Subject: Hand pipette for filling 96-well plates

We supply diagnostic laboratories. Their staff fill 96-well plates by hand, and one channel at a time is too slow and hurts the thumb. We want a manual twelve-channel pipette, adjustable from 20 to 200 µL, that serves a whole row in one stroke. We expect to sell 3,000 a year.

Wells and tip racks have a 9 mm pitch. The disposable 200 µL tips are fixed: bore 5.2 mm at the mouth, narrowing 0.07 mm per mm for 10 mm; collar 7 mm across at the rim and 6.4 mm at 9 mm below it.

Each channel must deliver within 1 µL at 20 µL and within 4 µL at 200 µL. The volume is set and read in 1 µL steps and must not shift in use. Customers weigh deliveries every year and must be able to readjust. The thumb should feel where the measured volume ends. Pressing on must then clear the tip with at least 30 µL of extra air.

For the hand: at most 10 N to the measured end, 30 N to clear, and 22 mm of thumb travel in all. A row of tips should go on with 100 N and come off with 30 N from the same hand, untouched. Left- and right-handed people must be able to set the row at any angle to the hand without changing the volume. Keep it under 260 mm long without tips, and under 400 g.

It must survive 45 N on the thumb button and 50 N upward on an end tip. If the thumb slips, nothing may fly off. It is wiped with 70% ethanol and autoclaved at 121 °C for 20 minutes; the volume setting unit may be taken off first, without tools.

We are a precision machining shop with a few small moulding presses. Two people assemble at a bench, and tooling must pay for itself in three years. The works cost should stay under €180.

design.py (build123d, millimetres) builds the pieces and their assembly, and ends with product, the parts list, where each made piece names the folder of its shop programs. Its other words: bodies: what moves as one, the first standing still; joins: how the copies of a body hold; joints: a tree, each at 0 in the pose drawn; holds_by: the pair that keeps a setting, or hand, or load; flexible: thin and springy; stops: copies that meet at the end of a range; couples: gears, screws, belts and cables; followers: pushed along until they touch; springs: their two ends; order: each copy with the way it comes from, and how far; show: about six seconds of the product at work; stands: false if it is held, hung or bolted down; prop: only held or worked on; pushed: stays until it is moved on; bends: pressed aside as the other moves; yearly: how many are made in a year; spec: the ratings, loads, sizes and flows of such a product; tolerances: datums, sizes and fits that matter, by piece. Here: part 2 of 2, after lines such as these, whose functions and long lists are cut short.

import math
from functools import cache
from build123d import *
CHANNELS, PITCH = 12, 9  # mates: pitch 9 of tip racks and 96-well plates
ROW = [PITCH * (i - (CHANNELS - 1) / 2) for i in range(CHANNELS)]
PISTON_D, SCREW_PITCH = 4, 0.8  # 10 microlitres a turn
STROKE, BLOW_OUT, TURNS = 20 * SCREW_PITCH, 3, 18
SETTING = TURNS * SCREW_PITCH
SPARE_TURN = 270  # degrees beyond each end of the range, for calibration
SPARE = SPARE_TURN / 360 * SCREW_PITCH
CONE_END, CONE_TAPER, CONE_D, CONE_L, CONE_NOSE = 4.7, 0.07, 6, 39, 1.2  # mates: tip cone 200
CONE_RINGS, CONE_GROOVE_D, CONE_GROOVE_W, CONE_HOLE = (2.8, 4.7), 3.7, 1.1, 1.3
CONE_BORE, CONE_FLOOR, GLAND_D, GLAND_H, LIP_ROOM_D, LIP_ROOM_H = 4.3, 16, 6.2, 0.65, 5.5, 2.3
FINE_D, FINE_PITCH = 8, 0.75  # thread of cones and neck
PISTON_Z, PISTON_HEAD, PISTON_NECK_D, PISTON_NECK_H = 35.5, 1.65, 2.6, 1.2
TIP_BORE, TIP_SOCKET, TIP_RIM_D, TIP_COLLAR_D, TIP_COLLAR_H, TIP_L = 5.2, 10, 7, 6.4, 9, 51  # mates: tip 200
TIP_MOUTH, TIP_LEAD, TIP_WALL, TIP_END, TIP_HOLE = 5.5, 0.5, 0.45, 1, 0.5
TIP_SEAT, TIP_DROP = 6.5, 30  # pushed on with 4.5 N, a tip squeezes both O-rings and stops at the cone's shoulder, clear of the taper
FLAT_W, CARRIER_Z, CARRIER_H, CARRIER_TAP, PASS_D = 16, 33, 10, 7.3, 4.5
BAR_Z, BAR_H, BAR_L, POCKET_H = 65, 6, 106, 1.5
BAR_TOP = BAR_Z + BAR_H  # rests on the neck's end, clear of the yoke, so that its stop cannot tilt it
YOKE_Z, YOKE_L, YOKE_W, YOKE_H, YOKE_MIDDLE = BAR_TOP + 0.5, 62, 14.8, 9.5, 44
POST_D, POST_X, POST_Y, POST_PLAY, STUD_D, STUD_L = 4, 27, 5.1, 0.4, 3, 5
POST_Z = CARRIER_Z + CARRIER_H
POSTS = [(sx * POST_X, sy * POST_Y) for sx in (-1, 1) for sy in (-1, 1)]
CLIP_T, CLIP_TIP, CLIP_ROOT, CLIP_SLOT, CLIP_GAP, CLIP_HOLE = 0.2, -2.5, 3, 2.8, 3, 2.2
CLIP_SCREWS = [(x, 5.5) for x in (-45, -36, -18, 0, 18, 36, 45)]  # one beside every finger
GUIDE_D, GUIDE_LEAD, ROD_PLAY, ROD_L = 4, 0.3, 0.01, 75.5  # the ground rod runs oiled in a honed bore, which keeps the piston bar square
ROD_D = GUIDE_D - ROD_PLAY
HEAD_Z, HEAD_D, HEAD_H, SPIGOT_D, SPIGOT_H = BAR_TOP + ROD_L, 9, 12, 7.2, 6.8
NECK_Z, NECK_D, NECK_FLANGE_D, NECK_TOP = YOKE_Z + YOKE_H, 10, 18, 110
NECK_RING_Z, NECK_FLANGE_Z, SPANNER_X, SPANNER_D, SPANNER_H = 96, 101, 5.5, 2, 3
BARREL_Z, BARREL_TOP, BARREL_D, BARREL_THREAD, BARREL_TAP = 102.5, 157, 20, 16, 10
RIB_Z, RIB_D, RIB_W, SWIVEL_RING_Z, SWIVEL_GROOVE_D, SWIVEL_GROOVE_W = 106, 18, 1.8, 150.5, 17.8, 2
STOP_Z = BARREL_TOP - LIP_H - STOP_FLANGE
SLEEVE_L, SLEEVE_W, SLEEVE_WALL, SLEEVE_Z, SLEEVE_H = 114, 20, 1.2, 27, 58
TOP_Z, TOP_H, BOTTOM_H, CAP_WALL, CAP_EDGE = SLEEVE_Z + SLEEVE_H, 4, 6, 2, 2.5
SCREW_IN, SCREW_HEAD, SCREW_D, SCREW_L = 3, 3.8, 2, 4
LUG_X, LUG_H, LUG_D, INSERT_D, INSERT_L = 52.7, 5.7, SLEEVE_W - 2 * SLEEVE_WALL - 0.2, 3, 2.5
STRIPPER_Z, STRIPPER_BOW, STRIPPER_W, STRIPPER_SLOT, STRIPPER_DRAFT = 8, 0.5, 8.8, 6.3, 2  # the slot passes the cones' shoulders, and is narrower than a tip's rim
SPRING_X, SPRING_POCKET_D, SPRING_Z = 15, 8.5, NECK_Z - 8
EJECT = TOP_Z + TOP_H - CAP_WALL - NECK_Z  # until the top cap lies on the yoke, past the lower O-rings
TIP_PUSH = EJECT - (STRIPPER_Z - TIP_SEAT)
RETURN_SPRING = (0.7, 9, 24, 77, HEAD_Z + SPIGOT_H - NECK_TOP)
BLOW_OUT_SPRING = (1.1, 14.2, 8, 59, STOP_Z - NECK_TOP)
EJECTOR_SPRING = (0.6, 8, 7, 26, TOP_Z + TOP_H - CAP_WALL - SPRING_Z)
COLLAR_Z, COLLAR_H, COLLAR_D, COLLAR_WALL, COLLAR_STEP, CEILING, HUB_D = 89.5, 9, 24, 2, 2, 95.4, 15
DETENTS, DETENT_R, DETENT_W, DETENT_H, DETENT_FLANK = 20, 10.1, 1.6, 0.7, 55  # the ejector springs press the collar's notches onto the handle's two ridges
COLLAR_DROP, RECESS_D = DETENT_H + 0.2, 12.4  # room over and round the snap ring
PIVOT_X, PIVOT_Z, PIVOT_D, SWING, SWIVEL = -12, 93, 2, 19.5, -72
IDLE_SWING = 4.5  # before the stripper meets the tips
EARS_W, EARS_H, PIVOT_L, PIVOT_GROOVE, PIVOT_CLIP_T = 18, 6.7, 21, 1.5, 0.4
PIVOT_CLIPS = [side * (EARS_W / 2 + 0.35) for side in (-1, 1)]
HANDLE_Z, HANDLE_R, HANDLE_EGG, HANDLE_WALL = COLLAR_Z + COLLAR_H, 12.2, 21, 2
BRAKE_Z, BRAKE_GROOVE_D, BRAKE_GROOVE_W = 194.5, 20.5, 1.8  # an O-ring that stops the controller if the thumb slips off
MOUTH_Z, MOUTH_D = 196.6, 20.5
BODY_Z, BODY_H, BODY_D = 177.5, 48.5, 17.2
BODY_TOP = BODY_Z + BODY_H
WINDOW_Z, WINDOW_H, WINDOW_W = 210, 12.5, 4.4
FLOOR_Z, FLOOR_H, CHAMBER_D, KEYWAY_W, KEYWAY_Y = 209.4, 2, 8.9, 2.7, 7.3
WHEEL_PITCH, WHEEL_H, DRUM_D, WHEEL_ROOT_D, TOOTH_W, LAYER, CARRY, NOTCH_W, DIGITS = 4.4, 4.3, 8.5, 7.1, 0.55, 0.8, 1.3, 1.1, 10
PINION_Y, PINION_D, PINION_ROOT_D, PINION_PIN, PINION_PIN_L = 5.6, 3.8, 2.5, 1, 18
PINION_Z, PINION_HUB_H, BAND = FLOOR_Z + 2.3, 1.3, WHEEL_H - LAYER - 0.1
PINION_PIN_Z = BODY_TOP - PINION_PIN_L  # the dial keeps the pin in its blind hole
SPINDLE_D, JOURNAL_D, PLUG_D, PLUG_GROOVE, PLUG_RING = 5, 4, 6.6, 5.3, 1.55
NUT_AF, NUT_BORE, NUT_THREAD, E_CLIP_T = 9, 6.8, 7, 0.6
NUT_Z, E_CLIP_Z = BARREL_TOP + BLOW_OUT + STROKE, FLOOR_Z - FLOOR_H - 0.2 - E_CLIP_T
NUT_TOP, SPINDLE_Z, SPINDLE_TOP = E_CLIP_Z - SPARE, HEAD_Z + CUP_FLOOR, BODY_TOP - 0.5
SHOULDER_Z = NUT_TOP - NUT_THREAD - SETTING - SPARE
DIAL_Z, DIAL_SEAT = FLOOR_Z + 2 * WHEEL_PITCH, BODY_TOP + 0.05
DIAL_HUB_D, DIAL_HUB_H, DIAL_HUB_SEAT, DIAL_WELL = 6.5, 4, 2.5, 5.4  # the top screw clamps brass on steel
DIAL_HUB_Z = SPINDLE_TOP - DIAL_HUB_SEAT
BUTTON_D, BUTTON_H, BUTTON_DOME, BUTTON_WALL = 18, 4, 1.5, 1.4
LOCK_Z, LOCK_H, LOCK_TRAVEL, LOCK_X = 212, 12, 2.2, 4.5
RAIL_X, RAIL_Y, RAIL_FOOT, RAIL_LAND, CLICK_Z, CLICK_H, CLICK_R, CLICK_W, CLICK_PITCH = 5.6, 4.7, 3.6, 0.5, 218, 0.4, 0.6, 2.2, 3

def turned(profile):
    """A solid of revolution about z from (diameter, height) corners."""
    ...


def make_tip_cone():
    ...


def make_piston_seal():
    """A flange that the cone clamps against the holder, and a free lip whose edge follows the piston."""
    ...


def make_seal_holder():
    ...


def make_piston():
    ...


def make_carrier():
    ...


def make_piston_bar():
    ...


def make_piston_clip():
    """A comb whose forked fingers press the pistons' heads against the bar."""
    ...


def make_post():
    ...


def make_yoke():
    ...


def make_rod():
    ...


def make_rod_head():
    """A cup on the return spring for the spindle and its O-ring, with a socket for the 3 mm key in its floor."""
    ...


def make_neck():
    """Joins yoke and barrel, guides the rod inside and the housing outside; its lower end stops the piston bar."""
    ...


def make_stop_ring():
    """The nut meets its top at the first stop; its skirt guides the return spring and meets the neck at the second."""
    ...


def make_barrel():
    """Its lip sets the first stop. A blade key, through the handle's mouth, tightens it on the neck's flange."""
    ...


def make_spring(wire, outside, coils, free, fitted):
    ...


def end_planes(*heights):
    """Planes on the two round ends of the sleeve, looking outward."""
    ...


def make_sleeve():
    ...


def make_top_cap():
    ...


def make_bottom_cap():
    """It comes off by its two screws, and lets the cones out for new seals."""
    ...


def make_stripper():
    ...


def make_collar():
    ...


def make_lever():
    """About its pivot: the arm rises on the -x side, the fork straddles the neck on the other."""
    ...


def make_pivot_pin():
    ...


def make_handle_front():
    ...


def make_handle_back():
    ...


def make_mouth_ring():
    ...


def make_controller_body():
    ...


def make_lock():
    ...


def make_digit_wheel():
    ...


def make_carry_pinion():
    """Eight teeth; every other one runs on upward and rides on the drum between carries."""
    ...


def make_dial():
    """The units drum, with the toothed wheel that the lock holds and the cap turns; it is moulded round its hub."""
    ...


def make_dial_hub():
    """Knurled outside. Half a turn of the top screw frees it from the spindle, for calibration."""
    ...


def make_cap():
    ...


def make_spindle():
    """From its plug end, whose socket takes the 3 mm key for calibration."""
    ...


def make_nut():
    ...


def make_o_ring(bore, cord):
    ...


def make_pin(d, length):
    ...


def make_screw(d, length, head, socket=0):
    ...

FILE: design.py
def make_e_clip(bore, outside, mouth, thickness):
    with BuildPart() as clip:
        with BuildSketch():
            Circle(outside / 2)
            Circle(bore / 2, mode=Mode.SUBTRACT)
            Rectangle(outside, mouth, align=(Align.MIN, Align.CENTER), mode=Mode.SUBTRACT)
        extrude(amount=thickness)
    return clip.part


def make_snap_ring():
    return Torus(NECK_D / 2, 0.4, major_angle=337, rotation=(0, 0, 11.5), align=None)


def make_tip():
    """From its mouth downward; the stripper pushes on its collar."""
    socket = TIP_BORE - CONE_TAPER * TIP_SOCKET
    return turned([(TIP_HOLE, -TIP_L), (TIP_END, -TIP_L), (socket + 2 * TIP_WALL, -TIP_COLLAR_H), (TIP_COLLAR_D, -TIP_COLLAR_H), (TIP_RIM_D, 0),
                   (TIP_MOUTH, 0), (TIP_BORE - CONE_TAPER * TIP_LEAD, -TIP_LEAD), (socket, -TIP_SOCKET)])


LIE = Pos(0, 0, 42.7) * Rot(-90, 0, 0)
TURNED = Rot(0, 0, SWIVEL)


def place(z, x=0, y=0):
    return LIE * Pos(x, y, z)


if __name__ == "__main__":
    cone, holder, piston, post = make_tip_cone(), make_seal_holder(), make_piston(), make_post()
    cone_ring, seal, tip = make_o_ring(3.6, 0.8), make_piston_seal(), make_tip()
    wheel, pinion, ejector_spring = make_digit_wheel(), make_carry_pinion(), make_spring(*EJECTOR_SPRING)
    clip_screw = make_screw(2, 4, [(2, 0), (4, 0), (4, 0.7), (2.4, 1.6)])
    yoke_screw = make_screw(2.5, 10, [(2.5, 0), (4.7, 0), (4.3, 0.56), (1.9, 1.4)], 1.5)
    sleeve_screw = make_screw(SCREW_D, SCREW_L, [(SCREW_D, (SCREW_D - SCREW_HEAD) / 2), (SCREW_HEAD, 0)])
    top_screw = make_screw(2.5, 6, [(2.5, 0), (4.5, 0), (4.5, 2.25), (4.1, 2.5)], 2)
    insert = turned([(SCREW_D, 0), (INSERT_D, 0), (INSERT_D, -INSERT_L), (SCREW_D, -INSERT_L)])
    pivot, pivot_clip = place(PIVOT_Z) * TURNED * Pos(PIVOT_X, 0, 0), make_e_clip(PIVOT_GROOVE, 4, 1.28, PIVOT_CLIP_T)
    screw_places = [LIE * plane.location for plane in end_planes(SLEEVE_Z + SCREW_IN, TOP_Z - SCREW_IN)]
    assembly = Compound(children=[
        place(CARRIER_Z) * make_carrier(),  # Carrier-1
        *[place(0, x) * cone for x in ROW],  # Tip cone
        *[place(z, x) * cone_ring for x in ROW for z in CONE_RINGS],  # Cone O-ring
        *[place(CONE_L - GLAND_H, x) * seal for x in ROW],  # Piston seal
        *[place(CONE_L, x) * holder for x in ROW],  # Seal holder
        *[place(PISTON_Z, x) * piston for x in ROW],  # Piston
        place(BAR_Z) * make_piston_bar(),  # Piston bar-1
        place(BAR_Z - CLIP_T) * make_piston_clip(),  # Piston clip-1
        *[place(BAR_Z - CLIP_T, x, y) * Rot(180, 0, 0) * clip_screw for x, y in CLIP_SCREWS],  # Clip screw
        *[place(POST_Z, x, y) * post for x, y in POSTS],  # Post
        place(YOKE_Z) * make_yoke(),  # Yoke-1
        *[place(YOKE_Z + BAR_H, x, y) * yoke_screw for x, y in POSTS],  # Yoke screw
        place(BAR_TOP) * make_rod(),  # Rod-1
        place(HEAD_Z) * make_rod_head(),  # Rod head-1
        place(SPINDLE_Z + PLUG_RING) * make_o_ring(5.2, 1),  # Head O-ring-1
        place(NECK_Z) * make_neck(),  # Neck-1
        place(NECK_RING_Z) * make_snap_ring(),  # Snap ring-1
        place(NECK_TOP) * make_spring(*RETURN_SPRING),  # Return spring-1
        place(NECK_TOP) * make_spring(*BLOW_OUT_SPRING),  # Blow-out spring-1
        place(STOP_Z) * make_stop_ring(),  # Stop ring-1
        place(BARREL_Z) * make_barrel(),  # Barrel-1
        place(SWIVEL_RING_Z) * make_o_ring(17.5, 1.5),  # Swivel O-ring-1
        place(BRAKE_Z) * make_o_ring(17.5, 1.5),  # Brake O-ring-1
        place(MOUTH_Z) * make_mouth_ring(),  # Mouth ring-1
        place(HANDLE_Z) * make_handle_front(),  # Handle front-1
        place(HANDLE_Z) * make_handle_back(),  # Handle back-1
        place(COLLAR_Z) * TURNED * make_collar(),  # Collar-1
        pivot * make_lever(),  # Lever-1
        pivot * Rot(90, 0, 0) * make_pivot_pin(),  # Pivot pin-1
        *[pivot * Rot(90, 0, 0) * Pos(0, 0, z - PIVOT_CLIP_T / 2) * pivot_clip for z in PIVOT_CLIPS],  # Pivot clip
        place(SLEEVE_Z) * make_sleeve(),  # Sleeve-1
        place(TOP_Z) * make_top_cap(),  # Top cap-1
        place(SLEEVE_Z) * Rot(180, 0, 0) * make_bottom_cap(),  # Bottom cap-1
        place(STRIPPER_Z) * make_stripper(),  # Stripper-1
        *[spot * sleeve_screw for spot in screw_places],  # Sleeve screw
        *[spot * Pos(0, 0, -SLEEVE_WALL - 0.15) * insert for spot in screw_places],  # Insert
        *[place(SPRING_Z, x) * ejector_spring for x in (-SPRING_X, SPRING_X)],  # Ejector spring
        place(BODY_Z) * make_controller_body(),  # Controller body-1
        place(NUT_Z) * make_nut(),  # Volume nut-1
        place(SPINDLE_Z) * make_spindle(),  # Spindle-1
        place(E_CLIP_Z) * make_e_clip(3.2, 7, 2.7, E_CLIP_T),  # E-clip-1
        *[place(FLOOR_Z + k * WHEEL_PITCH) * wheel for k in (1, 0)],  # Digit wheel
        *[place(PINION_Z + k * WHEEL_PITCH, 0, PINION_Y) * pinion for k in (1, 0)],  # Carry pinion
        place(PINION_PIN_Z, 0, PINION_Y) * make_pin(PINION_PIN, PINION_PIN_L),  # Pinion pin-1
        place(DIAL_Z) * make_dial(),  # Dial-1
        place(DIAL_HUB_Z) * make_dial_hub(),  # Dial hub-1
        place(DIAL_HUB_Z + DIAL_HUB_H) * top_screw,  # Top screw-1
        place(DIAL_SEAT) * make_cap(),  # Cap-1
        place(LOCK_Z) * make_lock(),  # Lock-1
        place(CLICK_Z, RAIL_X + 0.425) * Rot(0, 90, 0) * make_o_ring(2, 1),  # Click ring-1
        *[place(TIP_SEAT, x) * tip for x in ROW],  # Tip
    ])


def at(z, x=0, y=0):
    return list(place(z, x, y).position)


def on_collar(z, x, y=0):
    return list((place(z) * TURNED * Pos(x, y, 0)).position)


def copies(name, count):
    return [f"{name}-{i + 1}" for i in range(count)]


def thread(male, d, pitch, z0, z1, x=0, y=0):
    return {"male": male, "d": d, "pitch": pitch, "from": [x, y, z0], "to": [x, y, z1]}


def made(name, material, finish, **more):
    return {name: {"folder": name.lower().replace(" ", "_").replace("-", "_"), "material": material, "finish": finish, **more}}


def put(names, way, travel):
    return {"put": [names] if isinstance(names, str) else names, "from": way, "travel": travel}


def hinge(name, on, moves, place_at, axis, **more):
    return {"name": name, "type": "hinge", "on": on, "moves": moves, "at": place_at, "axis": axis, **more}


def slide(name, on, moves, z, axis, span, x=0, **more):
    return {"name": name, "type": "slide", "on": on, "moves": moves, "at": at(z, x), "axis": axis, "range": span, **more}


def act(name, joint, start, end, grip_copy, place_at, by, curve):
    return {"act": name, "joint": joint, "from": start, "to": end, "grip": grip_copy, "at": place_at, "hold": "Handle front-1", "by": by, "curve": curve, "source": "worked"}


def tips_at(travel):
    return {tip.lower(): travel for tip in TIPS}


UP, DOWN, FRONT, BACK, RIGHT, LEFT = [0, 1, 0], [0, -1, 0], [0, 0, 1], [0, 0, -1], [1, 0, 0], [-1, 0, 0]
PIVOT_AXIS, LEVER_SIDE = (list(Vector(on_collar(0, x, y)) - Vector(at(0))) for x, y in ((0, 1), (-1, 0)))
ALU, STEEL, BRASS, ACETAL, WIRE = "aluminium 6061-T6", "stainless steel 303", "brass C360", "acetal (POM)", "stainless steel 304"
BLACK, GREY, YELLOW, WHITE = "#1c1a1a plastic", "#cfcfcf plastic", "#e6cd28 plastic", "#e4e4e0 plastic"
FULL, PULL_OUT, PLUG, BRAKE = STROKE + BLOW_OUT, 55, ["Head O-ring-1", "Rod head-1"], ["Brake O-ring-1", "Controller body-1"]
THUMB, FINGERS = at(BODY_TOP + BUTTON_H + BUTTON_DOME), on_collar(138, -42.3)
SCALLOP, CLICK = at(LOCK_Z + 8, BODY_D / 2 - 0.7), [["Click ring-1", "Controller body-1"]]
SEALS = [[f"Piston seal-{i + 1}", f"Piston-{i + 1}"] for i in range(CHANNELS)]
TIPS = copies("Tip", CHANNELS)
SHOULDERS = [[tip, f"Tip cone-{i + 1}"] for i, tip in enumerate(TIPS)]
TIP_RINGS = [[f"Cone O-ring-{i + 1}", TIPS[i // 2]] for i in range(2 * CHANNELS)]
DETENT, DRAG = ["Collar-1", "Handle front-1"], ["Swivel O-ring-1", "Handle front-1"]

product = {
    "name": "12-channel adjustable pipette, 20-200 µL",
    "yearly": 3000,
    "stands": False,
    "pieces": {
        **made("Carrier", ALU, "aluminium", threads=[thread(False, FINE_D, FINE_PITCH, 0, CARRIER_TAP, x) for x in ROW] + [thread(False, STUD_D, 0.5, 0, CARRIER_H, *p) for p in POSTS]),
        **made("Tip cone", ALU, "aluminium", threads=[thread(True, FINE_D, FINE_PITCH, CARRIER_Z, CONE_L)]),
        **made("Piston seal", "silicone", "light grey rubber"),
        **made("Seal holder", ALU, "aluminium"),
        **made("Piston", STEEL, "stainless steel"),
        **made("Piston bar", ALU, "aluminium", threads=[thread(False, STUD_D, 0.5, 0, BAR_H)]),
        **made("Piston clip", "stainless spring steel 301", "stainless steel", flexible=True),
        **made("Post", STEEL, "stainless steel", threads=[thread(True, STUD_D, 0.5, -STUD_L, -1)]),
        **made("Yoke", ALU, "aluminium", threads=[thread(False, FINE_D, FINE_PITCH, 0, YOKE_H)]),
        **made("Rod", STEEL, "stainless steel", threads=[thread(True, STUD_D, 0.5, -STUD_L, -1), thread(True, STUD_D, 0.5, ROD_L + 1, ROD_L + STUD_L)]),
        **made("Rod head", ALU, "aluminium", threads=[thread(False, STUD_D, 0.5, 0, STUD_L + 0.5)]),
        **made("Neck", BRASS, "nickel", threads=[thread(True, FINE_D, FINE_PITCH, BAR_TOP - NECK_Z, -1.2), thread(True, BARREL_THREAD, 1, BARREL_Z + 1.6 - NECK_Z, NECK_TOP - NECK_Z)]),
        **made("Return spring", WIRE, "stainless steel"),
        **made("Blow-out spring", WIRE, "stainless steel"),
        **made("Ejector spring", WIRE, "stainless steel"),
        **made("Stop ring", ALU, "aluminium"),
        **made("Barrel", ALU, "aluminium", threads=[thread(False, BARREL_THREAD, 1, 0, BARREL_TAP)]),
        **made("Mouth ring", "PP", YELLOW),
        **made("Handle front", "PP", GREY),
        **made("Handle back", "PP", GREY),
        **made("Collar", "PPS-GF40", BLACK),
        **made("Lever", "PPS-GF40", BLACK),
        **made("Pivot pin", STEEL, "stainless steel"),
        **made("Sleeve", "aluminium 6063-T6", "aluminium"),
        **made("Top cap", "PP-GF30", BLACK),
        **made("Bottom cap", "PP-GF30", BLACK),
        **made("Stripper", "PP", BLACK),
        **made("Controller body", ACETAL, BLACK),
        **made("Volume nut", BRASS, "brass", threads=[thread(False, SPINDLE_D, SCREW_PITCH, NUT_TOP - NUT_THREAD - NUT_Z, NUT_TOP - NUT_Z)]),
        **made("Spindle", STEEL, "stainless steel", threads=[thread(True, SPINDLE_D, SCREW_PITCH, SHOULDER_Z - SPINDLE_Z + 1.3, E_CLIP_Z - SPINDLE_Z - 1)]),
        **made("Digit wheel", ACETAL, BLACK),
        **made("Carry pinion", ACETAL, WHITE),
        **made("Dial", ACETAL, BLACK),
        **made("Cap", "PP", YELLOW),
        **made("Lock", ACETAL, WHITE),
        **made("Dial hub", BRASS, "brass"),
        "Tip": {"bought": "pipette tip 200 µL", "material": "PP medical", "finish": "clear", "grams": 0.3, "prop": True},
        "Cone O-ring": {"bought": "ORING 3.6x0.8", "material": "silicone", "finish": "light grey rubber"},
        "Head O-ring": {"bought": "ORING 5.2x1", "material": "silicone"},  # 50 Shore A, with PFPE grease: it slides home before the return spring gives
        "Swivel O-ring": {"bought": "ORING 17.5x1.5", "material": "rubber EPDM"},
        "Brake O-ring": {"bought": "ORING 17.5x1.5", "material": "rubber EPDM"},
        "Click ring": {"bought": "ORING 2x1", "material": "silicone"},
        "Snap ring": {"bought": "round wire snap ring DIN 7993 A10, on a shaft 10, wire 0.8", "material": "stainless spring steel 301", "finish": "stainless steel", "grams": 0.12, "flexible": True},
        "E-clip": {"bought": "DIN6799 3.2", "finish": "stainless steel"},
        "Clip screw": {"bought": "ISO7045 M2x4", "finish": "stainless steel"},
        "Yoke screw": {"bought": "ISO7380 M2.5x10", "finish": "stainless steel"},
        "Top screw": {"bought": "ISO4762 M2.5x6", "finish": "stainless steel"},  # with a locking patch
        "Sleeve screw": {"bought": "countersunk screw ISO 7046 M2 x 4, cross recess", "material": WIRE, "finish": "stainless steel", "grams": 0.1, "threads": [thread(True, SCREW_D, 0.4, -0.9, -SCREW_L)]},
        "Insert": {"bought": "INSERT M2x2.5"},
        "Pivot clip": {"bought": "DIN6799 1.5", "finish": "stainless steel"},
        "Pinion pin": {"bought": "ISO2338 1x18", "finish": "stainless steel"},  # a stock dowel, longer than the standard lists
    },
    "tolerances": {
        "Neck": {"features": [{"at": [GUIDE_D / 2, 0, 0], "size": "H5", "ra": 0.4}]},
        "Rod": {"features": [{"at": [ROD_D / 2, 0, ROD_L / 2], "size": "js5", "ra": 0.2}]},
    },
    "bodies": {
        "handle": ["Handle front-1", "Handle back-1", "Mouth ring-1", "Brake O-ring-1"],
        "head": ["Carrier-1", "Yoke-1", "Neck-1", "Snap ring-1", "Barrel-1", "Swivel O-ring-1", "Return spring-1", "Blow-out spring-1", *copies("Ejector spring", 2), *copies("Post", 4), *copies("Yoke screw", 4),
                 *copies("Tip cone", CHANNELS), *copies("Cone O-ring", 2 * CHANNELS), *copies("Piston seal", CHANNELS), *copies("Seal holder", CHANNELS)],
        "pistons": ["Piston bar-1", "Piston clip-1", "Rod-1", "Rod head-1", *copies("Piston", CHANNELS), *copies("Clip screw", len(CLIP_SCREWS))],
        "nut": ["Volume nut-1"],
        "controller": ["Controller body-1", "Pinion pin-1"],
        "dial": ["Spindle-1", "Head O-ring-1", "E-clip-1", "Dial-1", "Dial hub-1", "Top screw-1", "Cap-1"],
        "lock": ["Lock-1", "Click ring-1"],
        "first pinion": ["Carry pinion-1"], "tens": ["Digit wheel-1"], "second pinion": ["Carry pinion-2"], "hundreds": ["Digit wheel-2"],
        "stop ring": ["Stop ring-1"],
        "collar": ["Collar-1", "Pivot pin-1", *copies("Pivot clip", 2)],
        "lever": ["Lever-1"],
        "housing": ["Sleeve-1", "Top cap-1", "Bottom cap-1", "Stripper-1", *copies("Sleeve screw", 4), *copies("Insert", 4)],
        **{tip.lower(): [tip] for tip in TIPS},
    },
    "joins": [
        ["Handle front-1", "Handle back-1", "weld"],  # ultrasonic
        ["Dial-1", "Dial hub-1", "overmould"],
        ["Stripper-1", "Bottom cap-1", "snap"], ["Cap-1", "Dial-1", "snap"], ["Snap ring-1", "Neck-1", "snap"],
        *[[name, cap, "press"] for name, cap in zip(copies("Insert", 4), 2 * ["Bottom cap-1"] + 2 * ["Top cap-1"])],  # knurled and set with heat
    ],
    "joints": [
        hinge("head", "handle", "head", at(SWIVEL_RING_Z), UP, holds_by=DRAG),
        slide("plunger", "handle", "controller", BODY_Z, DOWN, [-PULL_OUT, FULL], comes_out=True, holds_by=PLUG),  # at 200 microlitres; the nut shortens it with the setting
        slide("pistons", "head", "pistons", BAR_Z, DOWN, [0, FULL]),
        slide("blow-out", "head", "stop ring", BARREL_TOP, DOWN, [0, BLOW_OUT]),
        slide("volume", "controller", "nut", NUT_TOP, DOWN, [-SPARE, SETTING + SPARE]),
        hinge("dial", "controller", "dial", at(BODY_TOP), UP, range=[-SPARE_TURN, 360 * TURNS + SPARE_TURN], after={"lock": -LOCK_TRAVEL}, holds_by=["Lock-1", "Dial-1"]),
        slide("lock", "controller", "lock", LOCK_Z, UP, [-LOCK_TRAVEL, 0], holds_by=["Click ring-1", "Controller body-1"]),
        hinge("first pinion", "controller", "first pinion", at(PINION_Z + WHEEL_PITCH, 0, PINION_Y), UP),
        hinge("tens", "controller", "tens", at(FLOOR_Z + WHEEL_PITCH), UP),
        hinge("second pinion", "controller", "second pinion", at(PINION_Z, 0, PINION_Y), UP),
        hinge("hundreds", "controller", "hundreds", at(FLOOR_Z), UP),
        {"name": "swivel", "type": "turn-slide", "on": "handle", "moves": "collar", "at": at(HANDLE_Z), "axis": UP, "range": [-COLLAR_DROP, 0], "holds_by": DETENT},
        hinge("lever", "collar", "lever", on_collar(PIVOT_Z, PIVOT_X), PIVOT_AXIS, range=[0, SWING]),
        slide("ejector", "head", "housing", TOP_Z, DOWN, [0, EJECT]),
        *[slide(tip.lower(), "head", tip.lower(), TIP_SEAT, DOWN, [0, TIP_DROP], x, loose=True, holds_by=ring) for tip, x, ring in zip(TIPS, ROW, TIP_RINGS[::2])],
    ],
    "stops": [
        {"joint": "pistons", "at": 0, "between": ["Piston bar-1", "Neck-1"]},
        {"joint": "blow-out", "at": BLOW_OUT, "between": ["Stop ring-1", "Neck-1"]},
        {"joint": "blow-out", "at": 0, "between": ["Stop ring-1", "Barrel-1"]},
        {"joint": "volume", "at": SETTING + SPARE, "between": ["Spindle-1", "Volume nut-1"]},
        {"joint": "volume", "at": -SPARE, "between": ["E-clip-1", "Volume nut-1"]},
        {"joint": "lock", "at": -LOCK_TRAVEL, "between": ["Lock-1", "Controller body-1"]},
        {"joint": "lock", "at": 0, "between": ["Lock-1", "Dial-1"]},
        {"joint": "lever", "at": 0, "between": ["Lever-1", "Collar-1"]},
        {"joint": "ejector", "at": EJECT, "between": ["Top cap-1", "Yoke-1"]},
        *[{"joint": tip.lower(), "at": 0, "between": [tip, cone]} for tip, cone in SHOULDERS],
    ],
    "bends": CLICK,
    "couples": [{"follows": "volume", "drive": "dial", "ratio": SCREW_PITCH / 360, "between": ["Volume nut-1", "Spindle-1"]}],
    "followers": [
        {"joint": "pistons", "between": ["Rod head-1", "Spindle-1"], "toward": -1},
        {"joint": "swivel.slide", "between": DETENT, "toward": 1},
        {"joint": "blow-out", "between": ["Stop ring-1", "Volume nut-1"], "toward": -1},
        {"joint": "ejector", "between": ["Top cap-1", "Lever-1"], "toward": -1},
        *[{"joint": tip.lower(), "between": [tip, "Stripper-1"], "pushed": True} for tip in TIPS],
        {"joint": "first pinion", "between": ["Carry pinion-1", "Dial-1"], "pushed": True},
        {"joint": "tens", "between": ["Digit wheel-1", "Carry pinion-1"], "pushed": True},
        {"joint": "second pinion", "between": ["Carry pinion-2", "Digit wheel-1"], "pushed": True},
        {"joint": "hundreds", "between": ["Digit wheel-2", "Carry pinion-2"], "pushed": True},
    ],
    "springs": [
        {"copy": "Return spring-1", "from": ["head", at(NECK_TOP)], "to": ["pistons", at(HEAD_Z + SPIGOT_H)]},
        {"copy": "Blow-out spring-1", "from": ["head", at(NECK_TOP)], "to": ["stop ring", at(STOP_Z)]},
        *[{"copy": f"Ejector spring-{i + 1}", "from": ["head", at(SPRING_Z, x)], "to": ["housing", at(TOP_Z + TOP_H - CAP_WALL, x)]} for i, x in enumerate((-SPRING_X, SPRING_X))],
    ],
    "order": [
        put("Carrier-1", UP, 20),
        put(copies("Seal holder", CHANNELS), DOWN, 15),
        {"group": "cones", "steps": [put(copies("Tip cone", CHANNELS), UP, 5), put(copies("Piston seal", CHANNELS), UP, 5), put(copies("Cone O-ring", 2 * CHANNELS), DOWN, 8)]},
        put("@cones", DOWN, 15),
        put(copies("Post", 4), UP, 10),
        {"group": "pistons", "steps": [put("Piston clip-1", UP, 5), put(copies("Piston", CHANNELS), FRONT, 10), put("Piston bar-1", UP, 10), put(copies("Clip screw", len(CLIP_SCREWS)), DOWN, 40), put("Rod-1", UP, 10)]},
        put("@pistons", UP, 40),
        put("Yoke-1", UP, 100), put(copies("Yoke screw", 4), UP, 15), put(copies("Ejector spring", 2), UP, 10),
        {"group": "top cap", "steps": [put("Top cap-1", UP, 5), put("Insert-3", LEFT, 6), put("Insert-4", RIGHT, 6)]},
        {"group": "bottom cap", "steps": [put("Bottom cap-1", UP, 5), put("Insert-1", LEFT, 6), put("Insert-2", RIGHT, 6)]},
        put("@top cap", UP, 95), put("Sleeve-1", DOWN, 90), put("@bottom cap", DOWN, 40),
        put(["Sleeve screw-1", "Sleeve screw-3"], LEFT, 8), put(["Sleeve screw-2", "Sleeve screw-4"], RIGHT, 8), put("Stripper-1", DOWN, 30),
        {"group": "neck", "steps": [put("Neck-1", UP, 5), put("Collar-1", DOWN, 35), put("Snap ring-1", DOWN, 30), put("Lever-1", DOWN, 85), put("Pivot pin-1", PIVOT_AXIS, 25), put(copies("Pivot clip", 2), LEVER_SIDE, 6)]},
        put("@neck", UP, 100),
        put("Return spring-1", UP, 60), put("Rod head-1", UP, 10),
        put("Blow-out spring-1", UP, 60), put("Stop ring-1", UP, 50),
        {"group": "handle", "steps": [put("Barrel-1", UP, 5), put("Swivel O-ring-1", UP, 10), put("Handle front-1", FRONT, 20), put(["Brake O-ring-1", "Mouth ring-1"], BACK, 20), put("Handle back-1", BACK, 20)]},
        put("@handle", UP, 70),
        {"group": "controller", "steps": [
            put("Controller body-1", UP, 5), put("Pinion pin-1", UP, 25),
            {"group": "screw", "steps": [put("Volume nut-1", UP, 5), put("Spindle-1", DOWN, 65), put("E-clip-1", LEFT, 8), put("Head O-ring-1", DOWN, 5)]}, put("@screw", DOWN, 55),
            put("Digit wheel-2", UP, 20), put("Carry pinion-2", UP, 20), put("Digit wheel-1", UP, 20), put("Carry pinion-1", UP, 20),
            {"group": "lock", "steps": [put("Lock-1", UP, 5), put("Click ring-1", LEFT, 5)]}, put("@lock", UP, 20),
            {"group": "dial", "steps": [put("Dial hub-1", UP, 5), put("Dial-1", UP, 5)]}, put("@dial", UP, 15), put("Top screw-1", UP, 10), put("Cap-1", UP, 8)]},
        put("@controller", UP, PULL_OUT),
        put(TIPS, DOWN, 10),
    ],
    "show": [
        {"move": {"lock": -LOCK_TRAVEL}, "seconds": 0.2}, {"move": {"dial": 720}, "seconds": 1}, {"move": {"dial": 0}, "seconds": 0.8}, {"move": {"lock": 0}, "seconds": 0.2},
        {"move": {"plunger": STROKE}, "seconds": 0.6}, {"move": {"plunger": 0}, "seconds": 0.7}, {"move": {"plunger": FULL}, "seconds": 0.7}, {"move": {"plunger": 0}, "seconds": 0.5},
        {"move": {"swivel.turn": -SWIVEL}, "seconds": 0.6}, {"move": {"head": 45}, "seconds": 0.4},
        {"move": {"lever": IDLE_SWING}, "seconds": 0.2}, {"move": {"lever": SWING, **tips_at(TIP_PUSH)}, "seconds": 0.3}, {"move": {"lever": 0, **tips_at(TIP_DROP)}, "seconds": 0.4},
    ],
    "spec": {
        "size": [SLEEVE_L, 230, None], "grams": 350,
        "mates": [["Tip cone-1", "tip cone 200"], ["Tip cone-1", "pitch 9"]],
        "wetted": ["Tip-1", "Tip cone-1"],  # the cones by splashes only
        "meets": ["water", "ethanol", "autoclave"], "range_c": [15, 121],  # the controller is pulled out for the autoclave
        "work": [{"drive": "lever", "by": "hand", "out": "ejector", "travel": EJECT, "newtons": 60}, {"drive": "dial", "by": "finger", "out": "volume", "travel": SETTING + 2 * SPARE}],
        "loads": [{"on": "Cap-1", "newtons": 45, "way": DOWN, "at": THUMB}, {"joint": "lever", "newtons": 40}, {"on": "Tip cone-1", "newtons": 50, "way": UP, "at": at(0, ROW[0])}],
        "acts": [
            act("tip on", "tip-1", TIP_SEAT, 0, "Tip-1", at(TIP_SEAT - TIP_COLLAR_H / 2, ROW[0]), TIP_RINGS[:2], [[TIP_SEAT, 0], [3.7, 0], [1.8, 1.5], [1.3, 2.5], [0.1, 4.3], [0, 4.5]]),  # for one channel
            act("plunger first stop", "plunger", 0, STROKE, "Cap-1", THUMB, ["Return spring-1", *SEALS], [[0, 5.5], [1, 5.2], [STROKE, 7.5]]),
            act("draw", "plunger", STROKE, 0, "Cap-1", THUMB, ["Return spring-1", *SEALS], [[STROKE, -5.6], [0, -3.2]]),
            act("plunger blow-out", "plunger", STROKE - 0.5, FULL, "Cap-1", THUMB, ["Return spring-1", "Blow-out spring-1", *SEALS], [[STROKE - 0.5, 7.4], [STROKE, 7.5], [STROKE + 0.1, 19.3], [FULL, 22]]),
            act("tip eject", "lever", 0, SWING, "Lever-1", FINGERS, [*copies("Ejector spring", 2), *TIP_RINGS], [[0, 3.5], [IDLE_SWING, 4], [6, 24], [9, 15], [11, 10], [17.5, 5], [SWING, 5]]),
            act("unlock the volume", "lock", 0, -LOCK_TRAVEL, "Lock-1", SCALLOP, CLICK, [[0, 1], [-0.7, 4], [-1.5, -1], [-LOCK_TRAVEL, 0.5]]),
            act("volume dial", "dial", 0, 360 * TURNS, "Cap-1", at(BODY_TOP + 2, BUTTON_D / 2), [PLUG, "grease"], [[0, 15], [30, 12], [360 * TURNS, 12]]),
            act("lock the volume", "lock", -LOCK_TRAVEL, 0, "Lock-1", SCALLOP, CLICK, [[-LOCK_TRAVEL, 0.5], [-1.5, 3.5], [-0.7, -1], [0, 0.5]]),
            act("place the lever", "swivel.turn", 0, 360 / DETENTS, "Lever-1", FINGERS, [*copies("Ejector spring", 2), DETENT], [[0, 0], [0.5, 4], [2.5, 4.5], [3.5, 1], [14.5, 1], [16, -2], [360 / DETENTS, 0]]),
            act("turn the head", "head", 0, 90, "Sleeve-1", at(SLEEVE_Z + SLEEVE_H / 2, SLEEVE_L / 2), [DRAG, ["Swivel O-ring-1", "Handle back-1"]], [[0, 270], [5, 220], [90, 220]]),
            act("plug in the controller", "plunger", -PULL_OUT, 0, "Controller body-1", at(WINDOW_Z - 2), [BRAKE, PLUG], [[-PULL_OUT, 0], [-18, 0], [-15, 14], [-13, 12], [-2, 12], [-0.7, 2], [0, 3]]),
        ],
    },
}
